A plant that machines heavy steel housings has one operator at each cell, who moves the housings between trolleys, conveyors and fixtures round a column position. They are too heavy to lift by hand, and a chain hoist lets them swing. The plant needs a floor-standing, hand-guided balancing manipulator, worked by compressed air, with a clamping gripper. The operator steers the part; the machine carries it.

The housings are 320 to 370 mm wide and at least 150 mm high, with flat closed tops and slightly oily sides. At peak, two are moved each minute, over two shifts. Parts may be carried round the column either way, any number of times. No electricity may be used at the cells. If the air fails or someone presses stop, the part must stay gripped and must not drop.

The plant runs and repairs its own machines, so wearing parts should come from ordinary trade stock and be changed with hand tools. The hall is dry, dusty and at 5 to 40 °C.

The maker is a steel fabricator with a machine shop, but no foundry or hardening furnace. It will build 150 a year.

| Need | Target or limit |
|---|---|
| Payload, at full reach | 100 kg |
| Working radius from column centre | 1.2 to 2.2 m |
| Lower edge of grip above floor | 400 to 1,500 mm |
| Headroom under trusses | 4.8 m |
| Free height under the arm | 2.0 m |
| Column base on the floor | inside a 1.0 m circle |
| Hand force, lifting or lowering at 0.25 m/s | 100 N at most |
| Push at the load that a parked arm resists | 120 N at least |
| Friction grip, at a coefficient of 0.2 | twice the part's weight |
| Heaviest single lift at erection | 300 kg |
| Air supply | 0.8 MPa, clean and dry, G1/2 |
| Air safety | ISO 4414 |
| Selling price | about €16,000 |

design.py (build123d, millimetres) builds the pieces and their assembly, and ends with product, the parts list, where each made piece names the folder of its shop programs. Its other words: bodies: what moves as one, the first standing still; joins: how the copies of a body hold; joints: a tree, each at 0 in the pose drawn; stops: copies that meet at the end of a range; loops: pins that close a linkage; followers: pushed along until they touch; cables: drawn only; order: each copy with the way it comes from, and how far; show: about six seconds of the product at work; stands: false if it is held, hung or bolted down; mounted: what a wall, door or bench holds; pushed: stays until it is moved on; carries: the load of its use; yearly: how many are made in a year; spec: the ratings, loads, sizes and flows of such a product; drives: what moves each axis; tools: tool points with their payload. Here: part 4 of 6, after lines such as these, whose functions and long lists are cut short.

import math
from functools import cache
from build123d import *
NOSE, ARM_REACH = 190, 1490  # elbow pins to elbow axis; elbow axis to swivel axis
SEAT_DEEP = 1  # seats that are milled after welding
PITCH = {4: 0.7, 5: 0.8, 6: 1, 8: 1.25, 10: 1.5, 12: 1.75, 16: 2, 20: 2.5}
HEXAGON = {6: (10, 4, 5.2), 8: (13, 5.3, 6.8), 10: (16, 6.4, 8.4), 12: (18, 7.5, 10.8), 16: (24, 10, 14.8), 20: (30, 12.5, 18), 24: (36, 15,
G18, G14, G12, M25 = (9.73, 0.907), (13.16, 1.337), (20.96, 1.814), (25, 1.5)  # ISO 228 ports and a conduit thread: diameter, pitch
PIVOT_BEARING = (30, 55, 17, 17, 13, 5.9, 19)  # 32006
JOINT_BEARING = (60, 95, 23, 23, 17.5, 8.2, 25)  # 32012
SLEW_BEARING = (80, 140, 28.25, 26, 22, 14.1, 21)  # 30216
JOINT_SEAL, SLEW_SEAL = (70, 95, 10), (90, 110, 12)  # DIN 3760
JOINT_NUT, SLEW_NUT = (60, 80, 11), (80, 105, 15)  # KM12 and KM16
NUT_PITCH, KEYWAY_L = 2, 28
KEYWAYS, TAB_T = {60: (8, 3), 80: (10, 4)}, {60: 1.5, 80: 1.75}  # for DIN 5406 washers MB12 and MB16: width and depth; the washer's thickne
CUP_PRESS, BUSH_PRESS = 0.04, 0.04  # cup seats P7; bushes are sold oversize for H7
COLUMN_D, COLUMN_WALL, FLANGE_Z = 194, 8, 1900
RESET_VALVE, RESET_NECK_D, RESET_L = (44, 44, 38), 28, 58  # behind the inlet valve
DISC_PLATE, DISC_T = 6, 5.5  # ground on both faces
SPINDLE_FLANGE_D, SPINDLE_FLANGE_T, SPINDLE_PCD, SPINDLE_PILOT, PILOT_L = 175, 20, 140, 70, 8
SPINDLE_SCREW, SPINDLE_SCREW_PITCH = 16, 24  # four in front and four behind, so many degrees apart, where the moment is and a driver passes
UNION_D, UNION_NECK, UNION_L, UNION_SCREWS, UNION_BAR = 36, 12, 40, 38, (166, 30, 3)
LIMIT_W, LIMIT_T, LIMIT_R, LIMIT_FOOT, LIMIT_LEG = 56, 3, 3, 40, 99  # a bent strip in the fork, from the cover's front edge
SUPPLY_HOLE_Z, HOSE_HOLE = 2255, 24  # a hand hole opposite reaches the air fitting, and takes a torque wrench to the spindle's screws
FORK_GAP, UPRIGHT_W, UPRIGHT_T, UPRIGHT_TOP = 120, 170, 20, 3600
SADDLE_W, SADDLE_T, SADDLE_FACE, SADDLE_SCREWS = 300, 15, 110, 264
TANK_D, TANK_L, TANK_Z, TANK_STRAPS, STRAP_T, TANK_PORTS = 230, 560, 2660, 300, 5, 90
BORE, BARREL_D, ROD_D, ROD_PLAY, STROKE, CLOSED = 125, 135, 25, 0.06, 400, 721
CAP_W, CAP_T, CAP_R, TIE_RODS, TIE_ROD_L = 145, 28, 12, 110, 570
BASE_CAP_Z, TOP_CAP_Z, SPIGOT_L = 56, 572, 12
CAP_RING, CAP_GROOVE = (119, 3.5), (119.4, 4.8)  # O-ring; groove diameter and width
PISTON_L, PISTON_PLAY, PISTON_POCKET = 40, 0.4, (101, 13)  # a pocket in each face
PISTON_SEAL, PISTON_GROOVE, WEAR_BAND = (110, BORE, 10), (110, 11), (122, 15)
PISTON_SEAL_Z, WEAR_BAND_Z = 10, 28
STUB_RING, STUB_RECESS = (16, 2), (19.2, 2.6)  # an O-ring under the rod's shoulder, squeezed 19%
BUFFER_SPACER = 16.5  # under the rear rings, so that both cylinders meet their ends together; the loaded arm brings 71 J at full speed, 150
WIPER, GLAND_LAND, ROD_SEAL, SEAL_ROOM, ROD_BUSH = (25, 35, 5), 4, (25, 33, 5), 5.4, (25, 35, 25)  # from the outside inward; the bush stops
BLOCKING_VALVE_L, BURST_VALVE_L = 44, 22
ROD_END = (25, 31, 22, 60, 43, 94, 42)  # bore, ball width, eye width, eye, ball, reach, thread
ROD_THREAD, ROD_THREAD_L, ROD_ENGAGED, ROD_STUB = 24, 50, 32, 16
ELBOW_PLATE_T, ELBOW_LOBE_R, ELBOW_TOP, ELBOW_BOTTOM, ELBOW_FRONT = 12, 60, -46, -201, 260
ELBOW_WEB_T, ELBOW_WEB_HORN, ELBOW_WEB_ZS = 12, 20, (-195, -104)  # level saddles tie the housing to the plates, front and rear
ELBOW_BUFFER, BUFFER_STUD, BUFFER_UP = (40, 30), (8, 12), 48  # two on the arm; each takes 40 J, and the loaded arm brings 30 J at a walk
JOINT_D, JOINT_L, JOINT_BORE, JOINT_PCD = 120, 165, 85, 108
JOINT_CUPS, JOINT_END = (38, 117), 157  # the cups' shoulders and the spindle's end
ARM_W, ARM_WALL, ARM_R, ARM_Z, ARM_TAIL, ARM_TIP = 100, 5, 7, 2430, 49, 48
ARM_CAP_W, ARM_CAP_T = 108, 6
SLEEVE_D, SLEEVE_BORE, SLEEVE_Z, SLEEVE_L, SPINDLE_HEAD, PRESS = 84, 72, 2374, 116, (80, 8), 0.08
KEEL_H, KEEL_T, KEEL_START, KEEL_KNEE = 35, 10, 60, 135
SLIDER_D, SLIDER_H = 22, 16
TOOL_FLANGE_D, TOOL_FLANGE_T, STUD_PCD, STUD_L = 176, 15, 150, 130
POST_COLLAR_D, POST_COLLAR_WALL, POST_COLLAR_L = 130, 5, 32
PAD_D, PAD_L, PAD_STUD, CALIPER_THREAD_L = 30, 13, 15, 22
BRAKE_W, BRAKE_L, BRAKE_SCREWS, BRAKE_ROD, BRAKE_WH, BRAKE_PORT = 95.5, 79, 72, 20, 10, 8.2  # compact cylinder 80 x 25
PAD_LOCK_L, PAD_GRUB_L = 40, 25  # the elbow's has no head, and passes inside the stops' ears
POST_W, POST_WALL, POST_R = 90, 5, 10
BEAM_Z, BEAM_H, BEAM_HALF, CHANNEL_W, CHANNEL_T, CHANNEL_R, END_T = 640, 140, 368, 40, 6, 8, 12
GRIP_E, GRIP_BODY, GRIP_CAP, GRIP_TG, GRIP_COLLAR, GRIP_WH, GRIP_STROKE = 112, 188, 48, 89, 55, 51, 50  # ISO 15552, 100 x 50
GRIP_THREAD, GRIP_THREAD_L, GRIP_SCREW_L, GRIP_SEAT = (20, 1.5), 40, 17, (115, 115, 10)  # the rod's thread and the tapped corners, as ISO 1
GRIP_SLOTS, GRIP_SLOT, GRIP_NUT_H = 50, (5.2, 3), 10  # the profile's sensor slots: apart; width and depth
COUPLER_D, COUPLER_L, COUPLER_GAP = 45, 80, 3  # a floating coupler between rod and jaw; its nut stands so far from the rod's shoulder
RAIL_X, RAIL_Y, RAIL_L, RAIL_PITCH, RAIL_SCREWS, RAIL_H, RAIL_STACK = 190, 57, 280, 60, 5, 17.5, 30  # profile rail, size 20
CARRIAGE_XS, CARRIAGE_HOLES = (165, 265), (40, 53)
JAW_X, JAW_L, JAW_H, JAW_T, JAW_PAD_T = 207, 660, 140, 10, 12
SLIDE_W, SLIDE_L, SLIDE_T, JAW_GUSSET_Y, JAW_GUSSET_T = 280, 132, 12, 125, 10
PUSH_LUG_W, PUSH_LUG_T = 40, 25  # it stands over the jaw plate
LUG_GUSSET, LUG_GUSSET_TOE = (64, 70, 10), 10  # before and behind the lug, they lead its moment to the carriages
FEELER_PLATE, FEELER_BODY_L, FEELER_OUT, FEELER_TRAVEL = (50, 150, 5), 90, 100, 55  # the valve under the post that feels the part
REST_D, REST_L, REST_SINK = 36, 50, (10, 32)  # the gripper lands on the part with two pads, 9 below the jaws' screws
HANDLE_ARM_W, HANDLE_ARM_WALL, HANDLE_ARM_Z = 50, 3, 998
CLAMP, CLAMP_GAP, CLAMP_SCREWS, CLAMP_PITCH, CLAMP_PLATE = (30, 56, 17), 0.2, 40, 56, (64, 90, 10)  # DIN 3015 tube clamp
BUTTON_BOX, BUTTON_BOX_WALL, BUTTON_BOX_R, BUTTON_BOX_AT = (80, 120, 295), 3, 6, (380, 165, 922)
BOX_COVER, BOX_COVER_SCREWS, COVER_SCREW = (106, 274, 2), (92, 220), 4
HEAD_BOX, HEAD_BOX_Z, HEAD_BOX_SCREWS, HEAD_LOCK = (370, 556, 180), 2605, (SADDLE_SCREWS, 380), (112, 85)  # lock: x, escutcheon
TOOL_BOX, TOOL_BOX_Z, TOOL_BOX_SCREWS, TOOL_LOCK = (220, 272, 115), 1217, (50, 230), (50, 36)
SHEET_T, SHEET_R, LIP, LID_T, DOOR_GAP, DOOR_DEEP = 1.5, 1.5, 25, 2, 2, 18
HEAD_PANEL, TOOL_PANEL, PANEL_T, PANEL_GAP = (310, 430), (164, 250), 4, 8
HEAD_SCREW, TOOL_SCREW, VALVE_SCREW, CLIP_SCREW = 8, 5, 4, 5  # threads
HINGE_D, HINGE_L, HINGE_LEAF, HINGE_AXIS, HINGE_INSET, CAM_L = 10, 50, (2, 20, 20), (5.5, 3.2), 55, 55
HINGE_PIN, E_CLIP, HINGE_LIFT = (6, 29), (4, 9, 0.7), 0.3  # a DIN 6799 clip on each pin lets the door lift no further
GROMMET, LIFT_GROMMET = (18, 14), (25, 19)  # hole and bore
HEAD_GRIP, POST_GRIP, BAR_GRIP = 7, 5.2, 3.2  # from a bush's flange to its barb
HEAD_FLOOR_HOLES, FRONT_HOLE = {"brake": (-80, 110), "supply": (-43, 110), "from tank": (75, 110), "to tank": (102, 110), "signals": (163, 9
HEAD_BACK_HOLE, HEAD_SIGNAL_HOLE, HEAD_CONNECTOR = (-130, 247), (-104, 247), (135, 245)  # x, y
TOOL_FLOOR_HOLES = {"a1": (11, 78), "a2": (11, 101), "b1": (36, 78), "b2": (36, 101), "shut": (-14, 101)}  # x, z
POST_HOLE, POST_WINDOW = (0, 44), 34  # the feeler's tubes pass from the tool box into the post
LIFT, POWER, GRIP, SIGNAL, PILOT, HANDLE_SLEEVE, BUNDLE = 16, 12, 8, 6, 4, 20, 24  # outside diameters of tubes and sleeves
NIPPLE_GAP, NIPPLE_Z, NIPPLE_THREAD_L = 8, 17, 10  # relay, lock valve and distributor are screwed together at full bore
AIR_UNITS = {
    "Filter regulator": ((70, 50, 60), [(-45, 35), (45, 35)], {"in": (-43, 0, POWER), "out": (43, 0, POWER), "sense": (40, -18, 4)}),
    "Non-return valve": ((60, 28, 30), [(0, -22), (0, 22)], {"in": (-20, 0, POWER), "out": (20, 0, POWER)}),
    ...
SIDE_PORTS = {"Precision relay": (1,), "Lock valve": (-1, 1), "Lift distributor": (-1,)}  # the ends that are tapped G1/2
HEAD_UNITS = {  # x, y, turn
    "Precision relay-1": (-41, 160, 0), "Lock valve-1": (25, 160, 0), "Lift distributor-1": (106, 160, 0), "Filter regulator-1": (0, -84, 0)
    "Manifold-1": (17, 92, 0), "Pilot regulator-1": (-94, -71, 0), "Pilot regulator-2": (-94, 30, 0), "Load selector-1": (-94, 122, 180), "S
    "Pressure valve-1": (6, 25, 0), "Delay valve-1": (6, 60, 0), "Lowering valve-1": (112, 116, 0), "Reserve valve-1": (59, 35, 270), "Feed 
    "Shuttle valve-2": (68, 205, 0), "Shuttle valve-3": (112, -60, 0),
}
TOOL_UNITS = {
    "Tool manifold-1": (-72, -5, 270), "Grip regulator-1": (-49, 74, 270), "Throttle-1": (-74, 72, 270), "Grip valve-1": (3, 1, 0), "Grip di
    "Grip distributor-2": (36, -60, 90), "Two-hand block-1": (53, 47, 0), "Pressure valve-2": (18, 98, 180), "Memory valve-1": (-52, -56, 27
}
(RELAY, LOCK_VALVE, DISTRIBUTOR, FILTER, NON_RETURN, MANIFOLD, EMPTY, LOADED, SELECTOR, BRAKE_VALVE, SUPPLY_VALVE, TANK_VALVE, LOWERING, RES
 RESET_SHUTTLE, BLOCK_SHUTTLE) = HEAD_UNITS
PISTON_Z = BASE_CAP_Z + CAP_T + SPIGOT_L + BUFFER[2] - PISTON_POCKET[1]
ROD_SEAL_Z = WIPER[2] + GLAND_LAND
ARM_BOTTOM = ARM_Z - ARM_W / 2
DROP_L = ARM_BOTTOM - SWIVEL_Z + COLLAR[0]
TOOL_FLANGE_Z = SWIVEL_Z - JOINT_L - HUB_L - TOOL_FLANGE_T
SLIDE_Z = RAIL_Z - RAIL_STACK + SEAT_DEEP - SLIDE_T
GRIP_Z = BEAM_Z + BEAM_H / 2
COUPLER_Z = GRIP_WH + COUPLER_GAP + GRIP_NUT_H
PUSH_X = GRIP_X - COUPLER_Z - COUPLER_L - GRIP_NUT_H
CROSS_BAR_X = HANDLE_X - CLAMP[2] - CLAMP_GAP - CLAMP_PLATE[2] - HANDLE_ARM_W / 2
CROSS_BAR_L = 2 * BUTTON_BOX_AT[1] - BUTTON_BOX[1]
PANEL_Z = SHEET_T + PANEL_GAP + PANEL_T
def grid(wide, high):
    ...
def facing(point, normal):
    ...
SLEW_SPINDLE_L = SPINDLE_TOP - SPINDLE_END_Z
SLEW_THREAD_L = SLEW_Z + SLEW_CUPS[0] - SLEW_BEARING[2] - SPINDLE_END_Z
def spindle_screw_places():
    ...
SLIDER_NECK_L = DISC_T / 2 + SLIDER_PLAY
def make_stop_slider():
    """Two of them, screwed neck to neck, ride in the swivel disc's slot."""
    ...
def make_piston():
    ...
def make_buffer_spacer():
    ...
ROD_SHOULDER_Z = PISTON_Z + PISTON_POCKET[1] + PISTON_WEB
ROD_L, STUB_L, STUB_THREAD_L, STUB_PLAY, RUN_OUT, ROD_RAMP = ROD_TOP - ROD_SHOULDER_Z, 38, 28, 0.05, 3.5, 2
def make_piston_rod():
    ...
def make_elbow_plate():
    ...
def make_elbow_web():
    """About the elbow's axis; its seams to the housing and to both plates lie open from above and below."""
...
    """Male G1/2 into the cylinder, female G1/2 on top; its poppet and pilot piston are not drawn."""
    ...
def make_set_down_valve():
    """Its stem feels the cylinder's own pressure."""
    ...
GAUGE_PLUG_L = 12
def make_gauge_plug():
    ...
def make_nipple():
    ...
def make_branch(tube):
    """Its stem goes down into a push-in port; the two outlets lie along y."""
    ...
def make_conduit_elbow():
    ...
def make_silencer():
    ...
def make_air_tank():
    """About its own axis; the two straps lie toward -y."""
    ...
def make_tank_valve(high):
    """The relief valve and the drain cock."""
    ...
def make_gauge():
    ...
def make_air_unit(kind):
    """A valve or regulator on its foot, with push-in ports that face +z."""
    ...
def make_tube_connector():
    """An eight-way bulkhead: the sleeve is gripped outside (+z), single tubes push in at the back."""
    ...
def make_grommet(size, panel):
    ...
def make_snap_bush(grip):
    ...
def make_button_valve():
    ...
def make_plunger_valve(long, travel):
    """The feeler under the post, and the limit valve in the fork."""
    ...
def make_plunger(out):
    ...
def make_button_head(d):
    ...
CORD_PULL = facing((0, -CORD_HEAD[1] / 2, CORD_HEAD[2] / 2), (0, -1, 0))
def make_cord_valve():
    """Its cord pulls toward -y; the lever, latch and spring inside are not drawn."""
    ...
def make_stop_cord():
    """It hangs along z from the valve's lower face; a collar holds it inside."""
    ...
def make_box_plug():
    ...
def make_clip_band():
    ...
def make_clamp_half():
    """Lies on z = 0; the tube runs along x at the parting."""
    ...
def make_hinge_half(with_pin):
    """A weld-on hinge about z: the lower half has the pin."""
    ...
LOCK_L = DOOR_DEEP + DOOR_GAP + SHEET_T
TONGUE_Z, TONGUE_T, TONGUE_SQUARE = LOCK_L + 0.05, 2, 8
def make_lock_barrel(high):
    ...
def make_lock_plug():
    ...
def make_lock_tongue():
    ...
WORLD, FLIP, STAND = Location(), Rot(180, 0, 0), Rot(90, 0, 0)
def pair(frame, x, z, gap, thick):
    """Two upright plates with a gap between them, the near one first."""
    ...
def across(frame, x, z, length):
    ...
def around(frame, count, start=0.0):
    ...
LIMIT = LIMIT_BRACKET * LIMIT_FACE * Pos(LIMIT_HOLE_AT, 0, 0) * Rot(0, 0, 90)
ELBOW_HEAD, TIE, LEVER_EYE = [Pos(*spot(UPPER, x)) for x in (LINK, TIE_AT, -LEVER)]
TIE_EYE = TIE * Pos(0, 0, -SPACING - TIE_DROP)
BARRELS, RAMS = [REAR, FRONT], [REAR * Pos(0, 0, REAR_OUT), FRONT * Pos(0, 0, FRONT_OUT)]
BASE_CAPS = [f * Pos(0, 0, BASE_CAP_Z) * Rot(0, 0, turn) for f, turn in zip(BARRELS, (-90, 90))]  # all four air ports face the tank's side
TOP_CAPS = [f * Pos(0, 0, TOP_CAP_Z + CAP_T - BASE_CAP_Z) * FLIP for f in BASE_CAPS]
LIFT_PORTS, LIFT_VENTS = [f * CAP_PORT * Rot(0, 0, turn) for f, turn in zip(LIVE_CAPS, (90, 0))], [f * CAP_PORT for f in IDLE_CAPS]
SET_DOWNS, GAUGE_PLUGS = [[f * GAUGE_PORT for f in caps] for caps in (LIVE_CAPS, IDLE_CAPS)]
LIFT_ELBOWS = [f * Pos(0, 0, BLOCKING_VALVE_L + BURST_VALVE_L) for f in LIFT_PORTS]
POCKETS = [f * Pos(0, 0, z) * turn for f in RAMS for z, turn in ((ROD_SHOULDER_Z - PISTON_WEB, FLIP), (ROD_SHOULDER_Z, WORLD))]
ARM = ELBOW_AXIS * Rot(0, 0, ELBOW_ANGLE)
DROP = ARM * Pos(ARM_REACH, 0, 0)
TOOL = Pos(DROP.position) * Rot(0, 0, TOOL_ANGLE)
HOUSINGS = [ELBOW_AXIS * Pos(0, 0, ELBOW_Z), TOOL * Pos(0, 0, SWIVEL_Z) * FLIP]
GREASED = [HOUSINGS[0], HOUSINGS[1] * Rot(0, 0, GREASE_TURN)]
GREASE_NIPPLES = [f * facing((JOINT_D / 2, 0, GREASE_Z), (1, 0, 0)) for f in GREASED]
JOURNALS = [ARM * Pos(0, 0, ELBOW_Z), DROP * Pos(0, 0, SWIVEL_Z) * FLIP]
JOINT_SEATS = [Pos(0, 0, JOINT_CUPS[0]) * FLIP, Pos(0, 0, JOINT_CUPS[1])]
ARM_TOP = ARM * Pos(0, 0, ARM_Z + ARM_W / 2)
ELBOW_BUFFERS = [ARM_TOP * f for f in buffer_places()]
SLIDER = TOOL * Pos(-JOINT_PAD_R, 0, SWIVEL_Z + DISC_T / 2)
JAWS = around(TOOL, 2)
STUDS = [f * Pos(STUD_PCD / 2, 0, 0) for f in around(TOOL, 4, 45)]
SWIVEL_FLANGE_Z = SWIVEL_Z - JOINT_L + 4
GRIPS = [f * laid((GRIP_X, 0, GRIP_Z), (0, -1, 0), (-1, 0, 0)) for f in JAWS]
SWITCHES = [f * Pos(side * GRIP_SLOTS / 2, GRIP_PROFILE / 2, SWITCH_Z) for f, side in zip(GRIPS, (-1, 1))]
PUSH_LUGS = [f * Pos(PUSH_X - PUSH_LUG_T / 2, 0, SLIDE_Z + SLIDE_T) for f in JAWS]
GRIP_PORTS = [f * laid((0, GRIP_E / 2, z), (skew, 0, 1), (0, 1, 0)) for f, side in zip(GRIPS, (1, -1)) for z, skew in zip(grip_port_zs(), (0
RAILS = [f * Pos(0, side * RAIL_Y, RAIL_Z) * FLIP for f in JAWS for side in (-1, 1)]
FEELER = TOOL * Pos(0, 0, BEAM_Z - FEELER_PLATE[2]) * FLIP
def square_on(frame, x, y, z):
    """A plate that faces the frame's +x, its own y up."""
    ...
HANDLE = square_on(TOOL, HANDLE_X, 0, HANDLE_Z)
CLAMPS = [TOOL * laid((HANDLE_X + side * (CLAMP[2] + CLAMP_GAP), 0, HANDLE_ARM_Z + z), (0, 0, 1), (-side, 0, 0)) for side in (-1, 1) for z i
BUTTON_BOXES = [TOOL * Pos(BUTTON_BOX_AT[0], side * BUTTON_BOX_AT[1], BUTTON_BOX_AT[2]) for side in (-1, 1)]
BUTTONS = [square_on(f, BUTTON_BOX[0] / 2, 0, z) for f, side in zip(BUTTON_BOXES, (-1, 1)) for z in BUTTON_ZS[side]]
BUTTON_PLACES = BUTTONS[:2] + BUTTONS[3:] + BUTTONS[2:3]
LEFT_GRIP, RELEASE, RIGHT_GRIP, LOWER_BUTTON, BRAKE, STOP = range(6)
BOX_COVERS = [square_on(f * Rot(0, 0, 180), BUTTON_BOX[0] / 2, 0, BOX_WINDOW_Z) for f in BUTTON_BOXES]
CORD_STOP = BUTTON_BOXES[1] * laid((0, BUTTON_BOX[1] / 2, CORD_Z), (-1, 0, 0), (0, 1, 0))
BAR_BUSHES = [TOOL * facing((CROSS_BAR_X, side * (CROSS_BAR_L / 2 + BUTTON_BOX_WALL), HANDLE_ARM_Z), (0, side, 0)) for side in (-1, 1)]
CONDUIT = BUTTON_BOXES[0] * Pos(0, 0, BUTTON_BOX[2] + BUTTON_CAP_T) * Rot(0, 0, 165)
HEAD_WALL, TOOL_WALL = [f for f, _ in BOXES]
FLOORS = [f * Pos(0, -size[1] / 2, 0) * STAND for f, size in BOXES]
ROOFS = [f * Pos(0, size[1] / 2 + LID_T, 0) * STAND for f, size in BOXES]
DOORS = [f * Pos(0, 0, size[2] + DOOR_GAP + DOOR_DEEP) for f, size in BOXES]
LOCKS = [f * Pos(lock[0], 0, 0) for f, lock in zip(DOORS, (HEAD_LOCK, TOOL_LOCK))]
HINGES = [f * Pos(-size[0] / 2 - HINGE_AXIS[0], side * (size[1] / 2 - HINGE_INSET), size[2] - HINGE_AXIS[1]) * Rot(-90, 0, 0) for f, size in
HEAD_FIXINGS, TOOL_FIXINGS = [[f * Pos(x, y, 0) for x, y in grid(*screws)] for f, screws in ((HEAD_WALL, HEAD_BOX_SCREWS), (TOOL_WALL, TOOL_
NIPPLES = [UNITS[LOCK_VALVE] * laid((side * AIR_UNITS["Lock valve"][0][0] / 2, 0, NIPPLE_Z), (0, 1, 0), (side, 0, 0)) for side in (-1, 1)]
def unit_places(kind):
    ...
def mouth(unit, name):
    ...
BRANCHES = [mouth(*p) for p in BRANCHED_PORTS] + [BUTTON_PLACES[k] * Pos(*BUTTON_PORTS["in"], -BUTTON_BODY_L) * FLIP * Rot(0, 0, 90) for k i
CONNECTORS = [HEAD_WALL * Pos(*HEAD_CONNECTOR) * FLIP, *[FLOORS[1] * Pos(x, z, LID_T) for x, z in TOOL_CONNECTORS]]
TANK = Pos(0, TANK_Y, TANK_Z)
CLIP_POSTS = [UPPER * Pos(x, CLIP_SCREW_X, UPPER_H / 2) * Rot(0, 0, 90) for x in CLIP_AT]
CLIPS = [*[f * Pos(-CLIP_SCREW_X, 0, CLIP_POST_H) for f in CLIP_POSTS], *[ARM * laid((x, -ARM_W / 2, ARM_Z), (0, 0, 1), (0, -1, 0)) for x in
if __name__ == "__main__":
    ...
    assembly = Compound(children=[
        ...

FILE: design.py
        *[f * Pos(0, 0, CAP_T + SPIGOT_L / 2) * make_o_ring(CAP_RING) for f in BASE_CAPS + TOP_CAPS],  # Cap ring
        *[f * Pos(0, 0, WIPER[2]) * FLIP * make_lip_seal(ROD_D - ROD_PLAY, *WIPER[1:]) for f in TOP_CAPS],  # Rod wiper
        *[f * Pos(0, 0, ROD_SEAL_Z) * make_lip_seal(ROD_D - ROD_PLAY, *ROD_SEAL[1:]) for f in TOP_CAPS],  # Rod seal
        *[f * Pos(0, 0, ROD_SEAL_Z + SEAL_ROOM) * make_ring(ROD_D, ROD_BUSH[1] + BUSH_PRESS, ROD_BUSH[2]) for f in TOP_CAPS],  # Rod bush
        *[f * Pos(x, y, 1 + TIE_ROD_L) * make_threaded_rod(12, TIE_ROD_L) for f in BASE_CAPS for x, y in grid(TIE_RODS, TIE_RODS)],  # Tie rod
        *[f * Pos(x, y, 0) * FLIP * make_nut(12) for f in TOP_CAPS for x, y in grid(TIE_RODS, TIE_RODS)],  # Tie rod nut
        *[f * make_blocking_valve() for f in LIFT_PORTS],  # Blocking valve
        *[f * Pos(0, 0, BLOCKING_VALVE_L) * make_burst_valve() for f in LIFT_PORTS],  # Burst valve
        *[f * make_set_down_valve() for f in SET_DOWNS],  # Set-down valve
        *[f * make_gauge_plug() for f in GAUGE_PLUGS],  # Gauge plug
        *[f * make_elbow_fitting(G12, LIFT) for f in LIFT_ELBOWS],  # Lift fitting
        *[f * make_silencer() for f in LIFT_VENTS],  # Silencer
        *[f * Pos(0, 0, PISTON_Z) * make_piston() for f in RAMS],  # Piston
        *[f * Pos(0, 0, PISTON_Z + PISTON_SEAL_Z) * toward_air * Pos(0, 0, -PISTON_SEAL[2] / 2) * make_lip_seal(BORE, PISTON_SEAL[0], PISTON_SEAL[2]) for f, toward_air in zip(RAMS, (WORLD, FLIP))],  # Piston seal
        *[f * Pos(0, 0, ROD_SHOULDER_Z - STUB_RECESS[1] / 2) * make_o_ring(STUB_RING) for f in RAMS],  # Stub ring
        *[f * make_buffer_spacer() for f in POCKETS[:2]],  # Buffer spacer
        *[f * make_piston_buffer() for f in [*[p * Pos(0, 0, BUFFER_SPACER) for p in POCKETS[:2]], *POCKETS[2:]]],  # Piston buffer
        *[f * Pos(0, 0, PISTON_Z + WEAR_BAND_Z - WEAR_BAND[1] / 2) * make_ring(WEAR_BAND[0], BORE - 0.08, WEAR_BAND[1]) for f in RAMS],  # Wear band
        *[f * Pos(0, 0, ROD_SHOULDER_Z) * make_piston_rod() for f in RAMS],  # Piston rod
        *[f * Pos(0, 0, PISTON_Z + PISTON_POCKET[1]) * FLIP * make_lock_nut(ROD_STUB) for f in RAMS],  # Piston nut
        *[f * Pos(0, 0, CLOSED - ROD_END[5]) * FLIP * make_nut(ROD_THREAD, 12) for f in RAMS],  # Rod nut
        *[f * Pos(0, 0, CLOSED) * make_rod_end() for f in RAMS],  # Rod end
        *[f * STAND * make_rod_end_ball() for f in (LEVER_EYE, TIE_EYE)],  # Rod end ball

        *[f * make_elbow_plate() for f in pair(ELBOW_HEAD, 0, 0, FORK_GAP, ELBOW_PLATE_T)],  # Elbow plate
        *[f * make_elbow_web() for z in ELBOW_WEB_ZS for f in around(ELBOW_HEAD * Pos(NOSE, 0, z), 2)],  # Elbow web
        *[f * make_joint_housing() for f in GREASED],  # Joint housing
        *[f * make_grease_nipple_nipple() for f in GREASE_NIPPLES],  # Grease nipple
        *[f * seat * make_bearing_cup(JOINT_BEARING) for f in HOUSINGS for seat in JOINT_SEATS],  # Joint cup
        *[f * seat * make_bearing_cone(JOINT_BEARING) for f in JOURNALS for seat in JOINT_SEATS],  # Joint cone
        *[f * make_lip_seal(*JOINT_SEAL) for f in HOUSINGS],  # Joint seal
        HOUSINGS[0] * FLIP * make_elbow_disc(),  # Elbow disc-1
        HOUSINGS[1] * FLIP * make_swivel_disc(),  # Swivel disc-1
        *[g * Pos(JOINT_PCD / 2, 0, -DISC_T) * FLIP * make_sunk_screw(6, 16) for f in HOUSINGS for g in around(f, 6)],  # Disc screw
        *[f * Pos(0, 0, JOINT_THREAD_Z) * make_tab_washer(JOINT_NUT) for f in JOURNALS],  # Joint tab washer
        *[f * Pos(0, 0, JOINT_THREAD_Z + TAB_T[JOINT_NUT[0]]) * make_slotted_nut(JOINT_NUT) for f in JOURNALS],  # Joint nut
        HOUSINGS[0] * Pos(0, 0, JOINT_L) * make_elbow_cap(),  # Elbow cap-1
        ARM_TOP * make_stop_block(),  # Stop block-1
        *[f * make_elbow_buffer() for f in ELBOW_BUFFERS],  # Elbow buffer
        *[f * make_stop_slider() for f in (SLIDER, SLIDER * FLIP)],  # Stop slider
        SLIDER * Pos(0, 0, SLIDER_NECK_L + SLIDER_H) * make_hex_bolt(8, 50),  # Slider screw-1
        SLIDER * FLIP * Pos(0, 0, SLIDER_NECK_L + SLIDER_H) * make_lock_nut(8),  # Slider nut-1
        JOURNALS[0] * make_elbow_spindle(),  # Elbow spindle-1
        ARM * Pos(0, 0, ARM_Z) * make_arm_tube(),  # Arm tube-1
        ARM * Pos(0, 0, SLEEVE_Z) * make_arm_sleeve(),  # Arm sleeve-1
        *[square_on(ARM, x, 0, ARM_Z) * make_arm_cap() for x in (-ARM_TAIL - ARM_CAP_T, ARM_REACH + ARM_TIP)],  # Arm cap
        ARM * Pos(0, KEEL_T / 2, ARM_BOTTOM) * STAND * make_arm_keel(),  # Arm keel-1
        DROP * Pos(0, 0, ARM_BOTTOM - DROP_L) * make_drop_tube(),  # Drop tube-1
        JOURNALS[1] * make_swivel_spindle(),  # Swivel spindle-1

        TOOL * Pos(0, 0, SWIVEL_FLANGE_Z) * make_swivel_flange(),  # Swivel flange-1
        TOOL * Pos(0, 0, TOOL_FLANGE_Z + TOOL_FLANGE_T) * make_swivel_hub(),  # Swivel hub-1
        TOOL * Pos(0, 0, TOOL_FLANGE_Z) * make_tool_flange(),  # Tool flange-1
        *[f * Pos(0, 0, TOOL_FLANGE_Z + STUD_L) * make_threaded_rod(12, STUD_L) for f in STUDS],  # Tool stud
        *[f * Pos(0, 0, z + TOOL_FLANGE_T) * make_nut(12) for z in (TOOL_FLANGE_Z, SWIVEL_FLANGE_Z, SWIVEL_FLANGE_Z + HEXAGON[12][2]) for f in STUDS],  # Stud nut
        TOOL * Pos(0, 0, BEAM_Z) * make_tool_post(),  # Tool post-1
        TOOL * Pos(0, 0, TOOL_FLANGE_Z - POST_COLLAR_L) * make_post_collar(),  # Post collar-1
        *[f * Pos(0, POST_W / 2 + CHANNEL_W, GRIP_Z) * STAND * make_beam_channel() for f in JAWS],  # Beam channel
        *[square_on(f, BEAM_HALF, 0, GRIP_Z) * make_beam_end() for f in JAWS],  # Beam end
        *[f * make_grip_cylinder() for f in GRIPS],  # Grip cylinder
        *[f * make_grip_rod() for f in GRIPS],  # Grip rod
        *[f * Pos(x, y, END_T - SEAT_DEEP) * make_cap_screw(10, 25) for f in GRIPS for x, y in grid(GRIP_TG, GRIP_TG)],  # Grip screw
        *[f * Pos(0, 0, COUPLER_Z) * make_rod_coupler() for f in GRIPS],  # Rod coupler
        *[f * Pos(0, 0, z) * make_nut(GRIP_THREAD[0], GRIP_NUT_H) for f in GRIPS for z in (COUPLER_Z - GRIP_NUT_H, COUPLER_Z + COUPLER_L)],  # Grip nut
        *[f * make_jaw_switch() for f in SWITCHES],  # Jaw switch
        *[f * make_piloted_elbow(180) for f in GRIP_PORTS[::2]],  # Grip fitting
        *[f * make_piloted_elbow(0) for f in GRIP_PORTS[1::2]],  # Grip check valve
        *[f * Pos(RAIL_X, 0, 0) * make_rail() for f in RAILS],  # Rail
        *[f * Pos(x, 0, RAIL_H - RAIL_SINK) * make_cap_screw(5, 16) for f in RAILS for x in rail_screw_xs()],  # Rail screw
        *[f * Pos(x, 0, 0) * make_carriage() for f in RAILS for x in CARRIAGE_XS],  # Carriage
        *[f * Pos(x, y, SLIDE_Z) * FLIP * make_cap_screw(6, 20) for f in JAWS for x, y in carriage_screw_places()],  # Carriage screw
        *[f * Pos(0, 0, SLIDE_Z) * make_jaw_slide() for f in JAWS],  # Jaw slide
        *[square_on(f, JAW_X, 0, SLIDE_Z - JAW_H / 2) * make_jaw_plate() for f in JAWS],  # Jaw plate
        *[square_on(f, JAW_X - JAW_PAD_T, 0, SLIDE_Z - JAW_H / 2) * make_jaw_pad() for f in JAWS],  # Jaw pad
        *[g * make_jaw_gusset() for f in JAWS for g in pair(f, JAW_X + JAW_T, SLIDE_Z, 2 * JAW_GUSSET_Y - JAW_GUSSET_T, JAW_GUSSET_T)],  # Jaw gusset
        *[square_on(f, PUSH_X - PUSH_LUG_T, 0, GRIP_Z) * make_push_lug() for f in JAWS],  # Push lug
        *[g * Pos(PUSH_LUG_T / 2, LUG_GUSSET[2] / 2, 0) * STAND * make_lug_gusset() for f in PUSH_LUGS for g in around(f, 2)],  # Lug gusset
        FEELER * FLIP * make_feeler_plate(),  # Feeler plate-1
        *[FEELER * Pos(0, y, 0) * make_rest_pad() for y in (-RAIL_Y, RAIL_Y)],  # Rest pad
        *[FEELER * Pos(0, y, REST_L - REST_SINK[1]) * make_cap_screw(5, 30) for y in (-RAIL_Y, RAIL_Y)],  # Feeler screw
        FEELER * make_plunger_valve(FEELER_BODY_L, FEELER_TRAVEL),  # Feeler valve-1
        FEELER * make_plunger(FEELER_OUT),  # Feeler-1

        square_on(TOOL, POST_W / 2, 0, HANDLE_ARM_Z) * make_handle_arm(),  # Handle arm-1
        across(TOOL, CROSS_BAR_X, HANDLE_ARM_Z, CROSS_BAR_L) * make_cross_bar(),  # Cross bar-1
        square_on(TOOL, CROSS_BAR_X + HANDLE_ARM_W / 2, 0, HANDLE_ARM_Z) * make_clamp_plate(),  # Clamp plate-1
        *[f * make_clamp_half() for f in CLAMPS],  # Handle clamp
        *[f * Pos(0, side * CLAMP_SCREWS / 2, 0) * FLIP * make_cap_screw(6, 45) for f in CLAMPS[2:] for side in (-1, 1)],  # Clamp screw
        *[f * make_handle_bow() for f in around(HANDLE, 2)],  # Handle bow
        HANDLE * Rot(0, 0, 90) * STAND * make_handle_bar(),  # Handle bar-1
        BUTTON_BOXES[0] * make_left_button_box(),  # Left button box-1
        BUTTON_BOXES[1] * make_right_button_box(),  # Right button box-1
        BUTTON_BOXES[0] * Pos(0, 0, BUTTON_BOX[2]) * make_left_box_top(),  # Left box top-1
        BUTTON_BOXES[1] * Pos(0, 0, BUTTON_BOX[2]) * make_right_box_top(),  # Right box top-1
        *[f * make_box_plug() for f in BUTTON_BOXES],  # Box plug
        *[f * make_button_cover() for f in BOX_COVERS],  # Button cover
        *[f * Pos(x, y, BOX_COVER[2]) * make_cap_screw(COVER_SCREW, 6) for f in BOX_COVERS for x, y in grid(*BOX_COVER_SCREWS)],  # Button cover screw
        CONDUIT * make_conduit_elbow(),  # Conduit elbow-1
        *[f * make_button_valve() for f in BUTTON_PLACES[:LOWER_BUTTON]],  # Button valve
        *[f * make_button_head(20) for f in BUTTON_PLACES[:LOWER_BUTTON]],  # Button
        BUTTON_PLACES[LOWER_BUTTON] * make_button_valve(),  # Lower button valve-1
        BUTTON_PLACES[LOWER_BUTTON] * make_button_head(20),  # Lower button-1
        BUTTON_PLACES[BRAKE] * make_button_valve(),  # Latching valve-1
        BUTTON_PLACES[BRAKE] * make_button_head(20),  # Latching button-1
        BUTTON_PLACES[STOP] * make_button_valve(),  # Stop valve-1
        BUTTON_PLACES[STOP] * make_button_head(40),  # Stop button-1
        CORD_STOP * make_cord_valve(),  # Cord valve-1
        CORD_STOP * CORD_PULL * make_stop_cord(),  # Stop cord-1
        *[f * FLIP * make_nut(22, 2.5, 26) for f in [*[b * Pos(0, 0, -BUTTON_BOX_WALL) for b in BUTTONS], FEELER * Pos(0, 0, -FEELER_PLATE[2]), LIMIT * Pos(0, 0, -LIMIT_T), CORD_STOP * Pos(0, 0, -BUTTON_BOX_WALL)]],  # Button nut

        HEAD_WALL * make_head_box_shell(),  # Head box shell-1
        ROOFS[0] * make_head_box_roof(),  # Head box roof-1
        FLOORS[0] * make_head_box_floor(),  # Head box floor-1
        DOORS[0] * FLIP * make_head_box_door(),  # Head box door-1
        HEAD_WALL * Pos(0, 0, PANEL_Z - PANEL_T) * make_head_panel(),  # Head panel-1
        TOOL_WALL * make_tool_box_shell(),  # Tool box shell-1
        ROOFS[1] * make_tool_box_roof(),  # Tool box roof-1
        FLOORS[1] * make_tool_box_floor(),  # Tool box floor-1
        DOORS[1] * FLIP * make_tool_box_door(),  # Tool box door-1
        TOOL_WALL * Pos(0, 0, PANEL_Z - PANEL_T) * make_tool_panel(),  # Tool panel-1
        *[f * Pos(0, 0, SHEET_T) * make_ring(8.4, 16, PANEL_GAP) for f in HEAD_FIXINGS],  # Head spacer
        *[f * Pos(0, 0, PANEL_Z) * make_cap_screw(HEAD_SCREW, 25) for f in HEAD_FIXINGS],  # Head box screw
        *[f * Pos(0, 0, SHEET_T) * make_ring(5.3, 10, PANEL_GAP) for f in TOOL_FIXINGS],  # Tool spacer
        *[f * Pos(0, 0, PANEL_Z) * make_cap_screw(TOOL_SCREW, 20) for f in TOOL_FIXINGS],  # Tool box screw
        *[f * make_hinge_half(True) for f in HINGES],  # Hinge pin
        *[f * make_hinge_half(False) for f in HINGES],  # Hinge sleeve
        *[f * Pos(0, 0, HINGE_L / 2 + HINGE_LIFT) * make_e_clip() for f in HINGES],  # Hinge clip
        LOCKS[0] * make_lock_barrel(HEAD_LOCK[1]),  # Head lock-1
        LOCKS[0] * make_lock_plug(),  # Head lock plug-1
        LOCKS[1] * make_lock_barrel(TOOL_LOCK[1]),  # Tool lock-1
        LOCKS[1] * make_lock_plug(),  # Tool lock plug-1
        *[f * Pos(0, 0, -TONGUE_Z - TONGUE_T) * make_lock_tongue() for f in LOCKS],  # Lock tongue
        *[f * Pos(0, 0, -TONGUE_Z - TONGUE_T) * FLIP * make_hex_bolt(6, 10) for f in LOCKS],  # Tongue screw
        *[f * Pos(0, 0, -SHEET_T) * FLIP * make_nut(LOCK_D, 2.5, 22) for f in LOCKS],  # Lock nut
        *[f * make_air_unit("Precision relay") for f in unit_places("Precision relay")],  # Precision relay
        *[f * make_air_unit("Lock valve") for f in unit_places("Lock valve")],  # Lock valve
        *[f * make_air_unit("Lift distributor") for f in unit_places("Lift distributor")],  # Lift distributor
        *[f * make_air_unit("Filter regulator") for f in unit_places("Filter regulator")],  # Filter regulator
        *[f * make_air_unit("Non-return valve") for f in unit_places("Non-return valve")],  # Non-return valve
        *[f * make_air_unit("Manifold") for f in unit_places("Manifold")],  # Manifold
        *[f * make_air_unit("Pilot regulator") for f in unit_places("Pilot regulator")],  # Pilot regulator
        *[f * make_air_unit("Selector valve") for f in unit_places("Selector valve")],  # Selector valve
        *[f * make_air_unit("Pressure valve") for f in unit_places("Pressure valve")],  # Pressure valve
        *[f * make_air_unit("Delay valve") for f in unit_places("Delay valve")],  # Delay valve
        *[f * make_air_unit("Load selector") for f in unit_places("Load selector")],  # Load selector
        *[f * make_air_unit("Feed throttle") for f in unit_places("Feed throttle")],  # Feed throttle
        *[f * make_air_unit("Lowering valve") for f in unit_places("Lowering valve")],  # Lowering valve
        *[f * make_air_unit("Reserve valve") for f in unit_places("Reserve valve")],  # Reserve valve
        *[f * make_air_unit("Tool manifold") for f in unit_places("Tool manifold")],  # Tool manifold
        *[f * make_air_unit("Grip regulator") for f in unit_places("Grip regulator")],  # Grip regulator
        *[f * make_air_unit("Throttle") for f in unit_places("Throttle")],  # Throttle
        *[f * make_air_unit("Grip valve") for f in unit_places("Grip valve")],  # Grip valve
        *[f * make_air_unit("Grip distributor") for f in unit_places("Grip distributor")],  # Grip distributor
        *[f * make_air_unit("Two-hand block") for f in unit_places("Two-hand block")],  # Two-hand block
        *[f * make_air_unit("Memory valve") for f in unit_places("Memory valve")],  # Memory valve
        *[f * make_air_unit("Shuttle valve") for f in unit_places("Shuttle valve")],  # Shuttle valve
        *[f * make_nipple() for f in NIPPLES],  # Nipple
        *[f * make_branch(PILOT) for f in BRANCHES],  # Pilot branch
        mouth(BRAKE_VALVE, "out") * make_branch(SIGNAL),  # Brake branch-1
        *[f * Pos(x, y, PANEL_Z + 4) * make_cap_screw(VALVE_SCREW, 10) for f, units in ((HEAD_WALL, HEAD_UNITS), (TOOL_WALL, TOOL_UNITS)) for x, y in unit_screw_places(units)],  # Valve screw
        *[f * make_tube_connector() for f in CONNECTORS],  # Tube connector
        *[f * Pos(0, 0, -wall) * FLIP * make_nut(40, 5, 46) for f, wall in zip(CONNECTORS, (SHEET_T, LID_T, LID_T))],  # Connector nut
        *[f * Pos(x, z, LID_T) * FLIP * make_grommet(GROMMET, LID_T) for f, places in zip(FLOORS, (HEAD_FLOOR_HOLES, TOOL_FLOOR_HOLES)) for x, z in places.values()],  # Floor grommet
        FLOORS[0] * Pos(*FRONT_HOLE, LID_T) * FLIP * make_grommet(LIFT_GROMMET, LID_T),  # Front grommet-1
        HEAD_WALL * Pos(*HEAD_BACK_HOLE) * make_grommet(LIFT_GROMMET, SHEET_T),  # Back grommet-1
        HEAD_WALL * Pos(*HEAD_SIGNAL_HOLE) * make_grommet(GROMMET, SHEET_T),  # Signal grommet-1
        facing((0, -COLUMN_D / 2, SUPPLY_HOLE_Z), (0, -1, 0)) * make_snap_bush(HEAD_GRIP),  # Head bush-1

        TOOL_WALL * Pos(*POST_HOLE) * make_snap_bush(POST_GRIP),  # Post bush-1
        *[f * make_snap_bush(BAR_GRIP) for f in BAR_BUSHES],  # Bar bush

        TANK * make_air_tank(),  # Air tank-1
        *[facing((x, SADDLE_FACE + STRAP_T, TANK_Z + z), (0, 1, 0)) * make_cap_screw(8, 20) for x, z in grid(SADDLE_SCREWS, TANK_STRAPS)],  # Tank screw
        TANK * Pos(-30, 0, TANK_L / 2 + 10) * make_tank_valve(45),  # Relief valve-1
        TANK * Pos(30, 0, TANK_L / 2 + 10) * make_gauge(),  # Tank gauge-1
        TANK * Pos(0, 0, -TANK_L / 2 - 10) * FLIP * make_tank_valve(25),  # Drain cock-1
        *[f * make_clip_post() for f in CLIP_POSTS],  # Clip post
        *[f * make_clip_band() for f in CLIPS],  # Hose clip
        *[f * Pos(CLIP_SCREW_X, 0, 1.95) * make_cap_screw(CLIP_SCREW, 10) for f in CLIPS],  # Clip screw
    ])


# ================================================================ Pieces

YELLOW, GREY, ZINC, BLACK, GROUND = "#d6981a paint", "#b2b4b2 paint", "zinc steel", "blackened steel", "ground steel"
S235, S355, C45, SHEET = "mild steel S235", "structural steel S355", "steel C45", "steel DC01"
ALLOY = "alloy steel 42CrMo4"  # bought quenched and tempered
ALUMINIUM = "aluminium 6061-T6"


def made(material, finish, *names, **more):
    return {name: {"folder": name.lower().replace(" ", "_"), "material": material, "finish": finish, **more} for name in names}


def bought(name, material, finish, grams, *threads, **more):
    return {"bought": name, "material": material, "finish": finish, "grams": grams, **({"threads": list(threads)} if threads else {}), **more}


def male(size, start, end):
    return {"male": True, "d": size[0], "pitch": size[1], "from": list(start), "to": list(end)}


def female(size, start, end):
    return {**male(size, start, end), "male": False}


def on_z(z0, z1):
    return (0, 0, z0), (0, 0, z1)


def fitting(name, thread, grams, material="brass", finish="nickel"):
    return bought(name, material, finish, grams, male(thread, *on_z(0, -FITTING_THREAD_L)))


def side_threads(kind):
    half = AIR_UNITS[kind][0][0] / 2
    return [female(G12, (side * half, 0, NIPPLE_Z), (side * (half - NIPPLE_THREAD_L - 2), 0, NIPPLE_Z)) for side in SIDE_PORTS.get(kind, ())]


def bearing(name, number, size, cup_grams, cone_grams):
    title = f"taper roller bearing {number}, {size[0]} x {size[1]} x {size[2]}"
    return {f"{name} cup": bought(title, "bearing steel 100Cr6", GROUND, cup_grams), f"{name} cone": bought(title, "bearing steel 100Cr6", GROUND, cone_grams)}


BRAKE_NAME, GRIP_NAME = "compact air cylinder 80 x 25, spring return, 2950 N at 6 bar", "ISO air cylinder 100 x 50, magnetic piston, 5105 N at 6.5 bar"
RAIL_NAME, UNION_NAME = "profile rail and carriage 20, long flanged, 280 long, 21.2 kN", "rotary union for air G1/2, one passage, 10 bar"
ROD_END_NAME, HINGE_NAME = "spherical rod eye, bore 25, tapped M24 x 2, 68 kN", "leaf hinge to weld on, knuckle 10 x 50, pin grooved for a clip, 18 kg a pair"
BUTTON_NAME, STOP_NAME = "push-button air valve 22 mm, 3/2, 10 bar", "mushroom stop air valve 22 mm, 3/2, latching, 10 bar"
LATCH_NAME, FEELER_NAME = "push-push latching air valve 22 mm, 3/2, 10 bar", "plunger air valve 22 mm, 3/2, normally shut, opens after 3 of 55 mm, 10 bar"
LIMIT_NAME = "plunger air valve 22 mm, 3/2, normally open, shuts and vents after 3 of 20 mm, 10 bar"
RESET_NAME = "start valve G1/2, 3/2, opened by its button and held open by its own air, drops shut under 3 bar, 10 bar"
LOWER_NAME = "push-button air valve 22 mm, 5/2, spring return, 10 bar"
CORD_NAME = "pull-cord stop air valve 22 mm, 3/2, latching, unlatched by its knob, with 0.7 m of cord, 10 bar"
VALVE_NAME = "venting air shut-off ball valve G1/2, 3/2, with a lockable butterfly handle, bore 10, 15 bar"
LOCK_THREAD, BUTTON_THREAD, CONNECTOR_THREAD = (LOCK_D, 1), (22, 1), (40, 1.5)
PLUG_THREAD = female((6, PITCH[6]), *on_z(0.3 - TONGUE_Z - TONGUE_T, 12 - TONGUE_Z))

pieces = {
    **made(S235, YELLOW, "Base plate", "Base gusset", "Column flange", "Flange rib", "Housing flange", "Housing gusset", "Head deck", "Deck cover", "Level block", "Saddle", "Slew brake plate",
           "Elbow brake plate", "Swivel brake plate", "Arm cap", "Arm keel", "Swivel flange", "Beam end", "Jaw gusset", "Handle arm", "Cross bar",
           "Clamp plate", "Handle bow", "Handle bar", "Left button box", "Right button box", "Left box top", "Right box top", "Button cover", "Fork stay", "Stop block"),
    **made(S355, YELLOW, "Column tube", "Inlet socket", "Slew housing", "Head foot", "Head tube", "Upright", "Level bar", "Foot lug", "Rear bracket", "Upper link tube", "Lower link tube", "Lever cheek",
           "Pivot boss", "Tie boss", "Tie plate", "Cylinder lug", "Elbow plate", "Elbow web", "Joint housing", "Arm tube", "Arm sleeve", "Drop tube", "Tool post", "Jaw slide",
           "Beam channel", "Jaw plate"),
    **made(S355, YELLOW, "Push lug", threads=[female(GRIP_THREAD, *on_z(0, PUSH_LUG_T))]),
    **made(S355, YELLOW, "Swivel spindle", threads=[male((JOINT_NUT[0], NUT_PITCH), *on_z(JOINT_END, JOINT_THREAD_Z))]),
    **made(ALLOY, BLACK, "Elbow spindle", threads=[male((JOINT_NUT[0], NUT_PITCH), *on_z(JOINT_END, JOINT_THREAD_Z))]),
    **made(ALLOY, BLACK, "Slew spindle", threads=[male((SLEW_NUT[0], NUT_PITCH), *on_z(0, SLEW_THREAD_L)),
           *[female((SPINDLE_SCREW, PITCH[SPINDLE_SCREW]), *[(x, y, SLEW_SPINDLE_L - PILOT_L - z) for z in (0, SPINDLE_FLANGE_T)]) for x, y in spindle_screw_places()]]),
    **made(S355, YELLOW, "Cylinder base", threads=[female((12, PITCH[12]), (x, y, 0), (x, y, CAP_T)) for x, y in grid(TIE_RODS, TIE_RODS)]),
    **made(S235, YELLOW, "Tool flange", threads=[female((12, PITCH[12]), (x, y, 0), (x, y, TOOL_FLANGE_T)) for x, y in grid(*[STUD_PCD / math.sqrt(2)] * 2)]),
    **made(S355, "phosphated steel", "Slew disc", "Elbow disc", "Swivel disc"),
    **made(S355, ZINC, "Stop slider"),
    **made(S235, GROUND, "Cone spacer"),
    **made(S235, ZINC, "Union bar", "Pivot shield", "Lever eye spacer", "Tie eye spacer", "Feeler plate", "Head panel", "Tool panel"),
    **made(C45, "#b5741a paint", "Pin cap"),
    **made(ALLOY, GROUND, "Mast pin", "Elbow pin", "Small pin"),
    **made(ALLOY, "chrome", "Piston rod", threads=[male((ROD_THREAD, 2), *on_z(ROD_L, ROD_L - ROD_THREAD_L + RUN_OUT)), male((ROD_STUB, PITCH[ROD_STUB]), *on_z(-STUB_L, STUB_THREAD_L - STUB_L))]),
    **made(ALUMINIUM, "black paint", "Slew cover", "Swivel hub"),
    **made(ALUMINIUM, "anodised aluminium", "Caliper body", "Barrel"),
    **made(ALUMINIUM, "aluminium", "Piston"),
    **made(ALUMINIUM, YELLOW, "Elbow cap", "Cylinder head"),
    **made("rubber NBR", "black rubber", "Jaw pad"),
    **made("acetal (POM)", "black plastic", "Rest pad"),
    **made(SHEET, GREY, "Head box shell", "Head box roof", "Head box floor", "Head box door", "Tool box shell", "Tool box roof", "Tool box floor", "Tool box door"),
    **made(S235, YELLOW, "Post collar", "Lug gusset"),
    **made(S235, ZINC, "Limit bracket"),
    **made(ALUMINIUM, "aluminium", "Buffer spacer"),
    **made("phosphor bronze", "bronze", "Caliper sleeve"),

    **{name: {"bought": standard} for name, standard in {
        "Tongue screw": "ISO4017 M6x10", "Jack screw": "ISO4017 M16x40", "Flange screw": "ISO4762 M12x45", "Cover screw": "ISO4762 M8x25", "Spindle screw": "ISO4762 M16x45",
        "Union bar screw": "ISO4762 M6x90", "Union screw": "ISO4762 M5x12", "Level screw": "ISO4017 M12x70", "Level nut": "ISO4035 M12", "Caliper screw": "ISO4762 M8x110",
        "Tie rod": f"ROD M12x{TIE_ROD_L}", "Tie rod nut": "ISO4032 M12", "Piston nut": "ISO7040 M16", "Rod nut": "ISO4035 M24x2", "Disc screw": "ISO10642 M6x16",
        "Pad lock screw": f"ISO4017 M8x{PAD_LOCK_L}", "Pad lock grub screw": f"ISO4026 M8x{PAD_GRUB_L}", "Pad lock nut": "ISO4035 M8",
        "Hinge clip": "DIN6799 4", "Button cover screw": "ISO4762 M4x6", "Deck screw": "ISO4762 M4x12", "Slider screw": "ISO4017 M8x50", "Slider nut": "ISO7040 M8", "Feeler screw": "ISO4762 M5x30",
        "Tool stud": f"ROD M12x{STUD_L}", "Stud nut": "ISO4032 M12", "Grip screw": "ISO4762 M10x25", "Grip nut": "ISO4035 M20x1.5", "Rail screw": "ISO4762 M5x16", "Carriage screw": "ISO4762 M6x20",
        "Clamp screw": "ISO4762 M6x45", "Head box screw": "ISO4762 M8x25", "Tool box screw": "ISO4762 M5x20", "Valve screw": "ISO4762 M4x10", "Tank screw": "ISO4762 M8x20",
        "Clip screw": "ISO4762 M5x10", "Cap ring": "ORING 119x3.5", "Stub ring": "ORING 16x2"}.items()},
    "Stay screw": {"bought": "ISO4017 M10x35", "finish": "#b5741a paint"},
    "Block screw": {"bought": "ISO4017 M8x40", "finish": "#b5741a paint"},
    "Pin screw": {"bought": "ISO4017 M10x20", "finish": "#b5741a paint"},
    **bearing("Slew", 30216, SLEW_BEARING, 528, 1072), **bearing("Joint", 32012, JOINT_BEARING, 200, 390), **bearing("Pivot", 32006, PIVOT_BEARING, 56, 114),
    "Slew seal": bought("rotary shaft seal 90 x 110 x 12, type A, nbr", "rubber", "black rubber", 83),
    "Joint seal": bought("rotary shaft seal 70 x 95 x 10, type A, nbr", "rubber", "black rubber", 68),
    "Rod wiper": bought("rod wiper 25 x 35 x 5, nbr lip in a steel case", "rubber", "black rubber", 5),
    "Rod seal": bought("pneumatic rod seal 25 x 33 x 5, nbr u-cup, low friction", "rubber", "black rubber", 2),
    "Piston buffer": bought("ring buffer 42 x 100 x 25, cellular polyurethane, grooved face, 105 J", "rubber", "beige plastic", 105),
    "Elbow buffer": bought("stop buffer 40 x 30 on a steel stud M8, polyurethane, 40 J", "rubber", "black rubber", 65, male((BUFFER_STUD[0], PITCH[BUFFER_STUD[0]]), *on_z(0, -BUFFER_STUD[1]))),
    "Pivot shim": bought("shim ring 30 x 42 x 1, steel, DIN 988", "steel", "bare steel", 5),
    "Piston seal": bought("pneumatic piston seal 125 x 110 x 10, nbr u-cup, low friction", "rubber", "black rubber", 20, flexible=True),
    "Wear band": bought("piston guide tape 15 x 1.5, filled PTFE, cut to length", "PTFE", "brown plastic", 24, flexible=True),
    "Rod bush": bought("sintered bronze bush 25 x 35 x 25", "sintered bronze", "bronze", 80),
    **{name: bought("flanged composite bush 25 x 28 x 11.5, flange 35", "steel with PTFE lining", "tin-plated steel", 16) for name in ("Tie bush", "Foot bush")},
    "Slew nut": bought("slotted lock nut KM16, M80 x 2", "steel", BLACK, 400, female((SLEW_NUT[0], NUT_PITCH), *on_z(0, SLEW_NUT[2]))),
    "Joint nut": bought("slotted lock nut KM12, M60 x 2", "steel", BLACK, 170, female((JOINT_NUT[0], NUT_PITCH), *on_z(0, JOINT_NUT[2]))),
    "Slew tab washer": bought("tab washer MB16", "steel", "bare steel", 46),
    "Joint tab washer": bought("tab washer MB12", "steel", "bare steel", 25),
    "Rod end": bought(ROD_END_NAME, "zinc steel", BLACK, 581, female((ROD_THREAD, 2), *on_z(-ROD_END[5], ROD_END[6] - ROD_END[5]))),
    "Rod end ball": bought(ROD_END_NAME, "bearing steel", "chrome", 169),
    "Union rotor": bought(UNION_NAME, "stainless steel", "stainless steel", 120, male(G12, *on_z(0, 12))),
    "Union body": bought(UNION_NAME, "aluminium", "anodised aluminium", 110,
                         *[female((5, 0.8), (x, 0, -UNION_NECK - UNION_L), (x, 0, 12 - UNION_NECK - UNION_L)) for x in (-UNION_SCREWS / 2, UNION_SCREWS / 2)]),
    "Union spacer": bought("spacer sleeve 6.4 x 12 x 70", "steel", ZINC, 44),
    "Head spacer": bought("spacer sleeve 8.4 x 16 x 8", S235, GREY, 9),
    "Tool spacer": bought("spacer sleeve 5.3 x 10 x 8", S235, GREY, 4),
    "Grease nipple": bought("grease nipple M6, DIN 71412 A, straight", ZINC, ZINC, 3.1, male((GREASE_NIPPLE_D, PITCH[GREASE_NIPPLE_D]), *on_z(-GREASE_NIPPLE_DEEP, 0))),
    "Reset valve": bought(RESET_NAME, "aluminium", "anodised aluminium", 240, male(G12, *on_z(0, -NIPPLE_THREAD_L)), female(G12, *on_z(RESET_L, RESET_L - NIPPLE_THREAD_L - 2))),
    "Reset button": bought(RESET_NAME, "PA6", "blue plastic", 5),
    "Inlet valve": bought(VALVE_NAME, "brass", "nickel", 95, male(G12, *on_z(0, -10)), female(G12, *on_z(38, 27))),
    "Inlet valve handle": bought(VALVE_NAME, "aluminium", "red paint", 8),
    "Air fitting": fitting("straight push-in air fitting, G1/2 stud for 12 mm tube, 10 bar", G12, 50),
    "Lift fitting": fitting("swivelling push-in air elbow, G1/2 stud for 16 mm tube, 10 bar", G12, 60, finish="black plastic"),
    "Burst valve": bought("air fuse G1/2, shuts at 800 l/min outward and opens again by itself, 10 bar", "aluminium", "anodised aluminium", 45, male(G12, *on_z(0, -NIPPLE_THREAD_L)),
                          female(G12, *on_z(BURST_VALVE_L, BURST_VALVE_L - NIPPLE_THREAD_L))),
    "Blocking valve": bought("air-piloted 2/2 blocking valve G1/2 for a cylinder's port, normally shut both ways, pilot 4 mm, 10 bar", "brass", "nickel", 220, male(G12, *on_z(0, -NIPPLE_THREAD_L)),
                             female(G12, *on_z(BLOCKING_VALVE_L, BLOCKING_VALVE_L - NIPPLE_THREAD_L - 2))),
    "Set-down valve": fitting("pressure sequence valve 3/2 on a G1/4 stem, normally open, set from 1 to 8 bar", G14, 80, "aluminium", "black paint"),
    "Gauge plug": bought("screw plug DIN908 G1/4, steel, hexagon socket 6", "steel", ZINC, 16, male(G14, *on_z(0, -GAUGE_PLUG_L))),
    "Nipple": bought("hexagon nipple G1/2", "brass", "nickel", 55, male(G12, *on_z(0, -NIPPLE_THREAD_L)), male(G12, *on_z(NIPPLE_GAP, NIPPLE_GAP + NIPPLE_THREAD_L))),
    "Pilot branch": bought("plug-in Y connector for 4 mm tube, 10 bar", "PBT", "black plastic", 3),
    "Brake branch": bought("plug-in Y connector for 6 mm tube, 10 bar", "PBT", "black plastic", 5),
    "Brake fitting": fitting("swivelling push-in air elbow, G1/8 stud for 6 mm tube, 10 bar", G18, 13, finish="black plastic"),
    "Grip fitting": fitting("double banjo push-in elbow G1/2 for 8 and 4 mm tube, 10 bar", G12, 80),
    "Grip check valve": fitting("piloted non-return valve G1/2, banjo for 8 mm tube, pilot 4 mm, 10 bar", G12, 95),
    "Silencer": fitting("sintered bronze silencer G1/2", G12, 40, finish="bronze"),
    "Relief valve": fitting("safety relief valve G1/4, 9 bar", G14, 45, finish="brass"),
    "Drain cock": fitting("drain cock G1/4", G14, 28, finish="brass"),
    "Tank gauge": fitting("receiver pressure gauge, dial 50, 0 to 10 bar, G1/4 stem", G14, 90, "steel", "black paint"),
    "Air tank": bought("air receiver 20 litres, 11 bar, with straps", "steel", "#808086 paint", 9600,
                       *[female(G14, (x, 0, side * (TANK_L / 2 + 10)), (x, 0, side * TANK_L / 2)) for x, side in ((0, -1), (-30, 1), (30, 1))]),
    "Brake cylinder": bought(BRAKE_NAME, "aluminium", "#9a9e94 paint", 1250, female(G18, (0, -BRAKE_W / 2, BRAKE_PORT), (0, 7.5 - BRAKE_W / 2, BRAKE_PORT))),
    "Brake rod": bought(BRAKE_NAME, "stainless steel", "stainless steel", 170, female((12, 1.75), *on_z(BRAKE_L + BRAKE_WH, BRAKE_L + BRAKE_WH - 20))),
    "Brake pad": bought("sintered brake pad 30 x 13 on a stud M12", "sintered bronze", "dark grey paint", 75, male((12, 1.75), *on_z(0, -PAD_STUD))),
    "Long brake pad": bought("sintered brake pad 30 x 30 on a stud M12", "sintered bronze", "dark grey paint", 165, male((12, 1.75), *on_z(0, -PAD_STUD))),
    "Pad lock slug": bought("brass pressure pin 6.5 x 20", "brass", "brass", 6),
    "Set pad": bought("sintered brake pad 30 x 7 on a socket stud M12", "sintered bronze", "dark grey paint", 45, male((12, 1.75), *on_z(0, -PAD_STUD))),
    "Grip cylinder": bought(GRIP_NAME, "aluminium", "#8e8c88 paint", 3100, *[female((10, 1.5), (x, y, 0), (x, y, -GRIP_SCREW_L)) for x, y in grid(GRIP_TG, GRIP_TG)],
                            *[female(G12, (0, GRIP_E / 2, z), (0, GRIP_E / 2 - 12, z)) for z in grip_port_zs()]),
    "Grip rod": bought(GRIP_NAME, "chromed steel C45", "chrome", 1170, male(GRIP_THREAD, *on_z(GRIP_WH, GRIP_WH + GRIP_THREAD_L))),
    "Rod coupler": bought("self-aligning rod coupler M20 x 1.5, floats 2 mm and 4 degrees each way, 10 kN", "steel", ZINC, 720, female(GRIP_THREAD, *on_z(0, COUPLER_THREAD_L)),
                          male(GRIP_THREAD, *on_z(COUPLER_L, COUPLER_L + GRIP_THREAD_L))),
    "Jaw switch": bought("pneumatic proximity switch 3/2 for a magnetic piston, normally shut, with its slot clip, 4 mm tube, 8 bar", "PA6", "light grey plastic", 25),
    "Rail": bought(RAIL_NAME, "bearing steel", BLACK, 620),
    "Carriage": bought(RAIL_NAME, "bearing steel", BLACK, 520, *[female((6, 1), (x, y, RAIL_STACK), (x, y, RAIL_STACK - 10)) for x, y in grid(*CARRIAGE_HOLES)]),
    "Handle clamp": bought("tube clamp half DIN 3015, 25 mm", "aluminium", YELLOW, 55),
    "Box plug": bought("ribbed tube plug 120 x 80", "LDPE", "#d6981a plastic", 45),
    "Conduit elbow": bought("conduit elbow M25 x 1.5", "PA6", "black plastic", 30, male(M25, *on_z(0, -9))),
    "Button valve": bought(BUTTON_NAME, "zinc die-cast", "chrome", 60, male(BUTTON_THREAD, *on_z(0, -14))),
    "Button": bought(BUTTON_NAME, "PA6", "black plastic", 5),
    "Lower button valve": bought(LOWER_NAME, "zinc die-cast", "chrome", 60, male(BUTTON_THREAD, *on_z(0, -14))),
    "Lower button": bought(LOWER_NAME, "PA6", "black plastic", 5),
    "Latching valve": bought(LATCH_NAME, "zinc die-cast", "chrome", 60, male(BUTTON_THREAD, *on_z(0, -14))),
    "Latching button": bought(LATCH_NAME, "PA6", "black plastic", 5),
    "Feeler valve": bought(FEELER_NAME, "brass", "nickel", 150, male(BUTTON_THREAD, *on_z(0, -14))),
    "Feeler": bought(FEELER_NAME, "stainless steel", "stainless steel", 40),
    "Limit valve": bought(LIMIT_NAME, "brass", "nickel", 100, male(BUTTON_THREAD, *on_z(0, -14))),
    "Limit plunger": bought(LIMIT_NAME, "stainless steel", "stainless steel", 30),
    "Stop valve": bought(STOP_NAME, "zinc die-cast", "chrome", 60, male(BUTTON_THREAD, *on_z(0, -14))),
    "Stop button": bought(STOP_NAME, "PA6", "red plastic", 14),
    "Cord valve": bought(CORD_NAME, "zinc die-cast", "chrome", 150, male(BUTTON_THREAD, *on_z(0, -14))),
    "Stop cord": bought(CORD_NAME, "PA6", "red plastic", 25),
    "Button nut": bought("hex lock nut M22x1, 26 across flats, 2.5 high", "brass", "nickel", 4, female(BUTTON_THREAD, *on_z(0, 2.5))),
    "Hinge pin": bought(HINGE_NAME, S235, GREY, 18),
    "Hinge sleeve": bought(HINGE_NAME, S235, GREY, 11),
    "Head lock": bought("wing-knob quarter-turn lock 19 x 21.5, long escutcheon", "zinc die-cast", "chrome", 65, male(LOCK_THREAD, *on_z(0, -LOCK_L))),
    "Head lock plug": bought("wing-knob quarter-turn lock 19 x 21.5, long escutcheon", "zinc die-cast", "dark grey paint", 35, PLUG_THREAD),
    "Tool lock": bought("wing-knob quarter-turn lock 19 x 21.5", "zinc die-cast", "black paint", 38, male(LOCK_THREAD, *on_z(0, -LOCK_L))),
    "Tool lock plug": bought("wing-knob quarter-turn lock 19 x 21.5", "zinc die-cast", "black paint", 35, PLUG_THREAD),
    "Lock tongue": bought("flat tongue 55 for a quarter-turn lock, square 8", "steel", ZINC, 14),
    "Lock nut": bought("hex lock nut M19x1, 22 across flats, 2.5 high", "steel", ZINC, 3, female(LOCK_THREAD, *on_z(0, 2.5))),
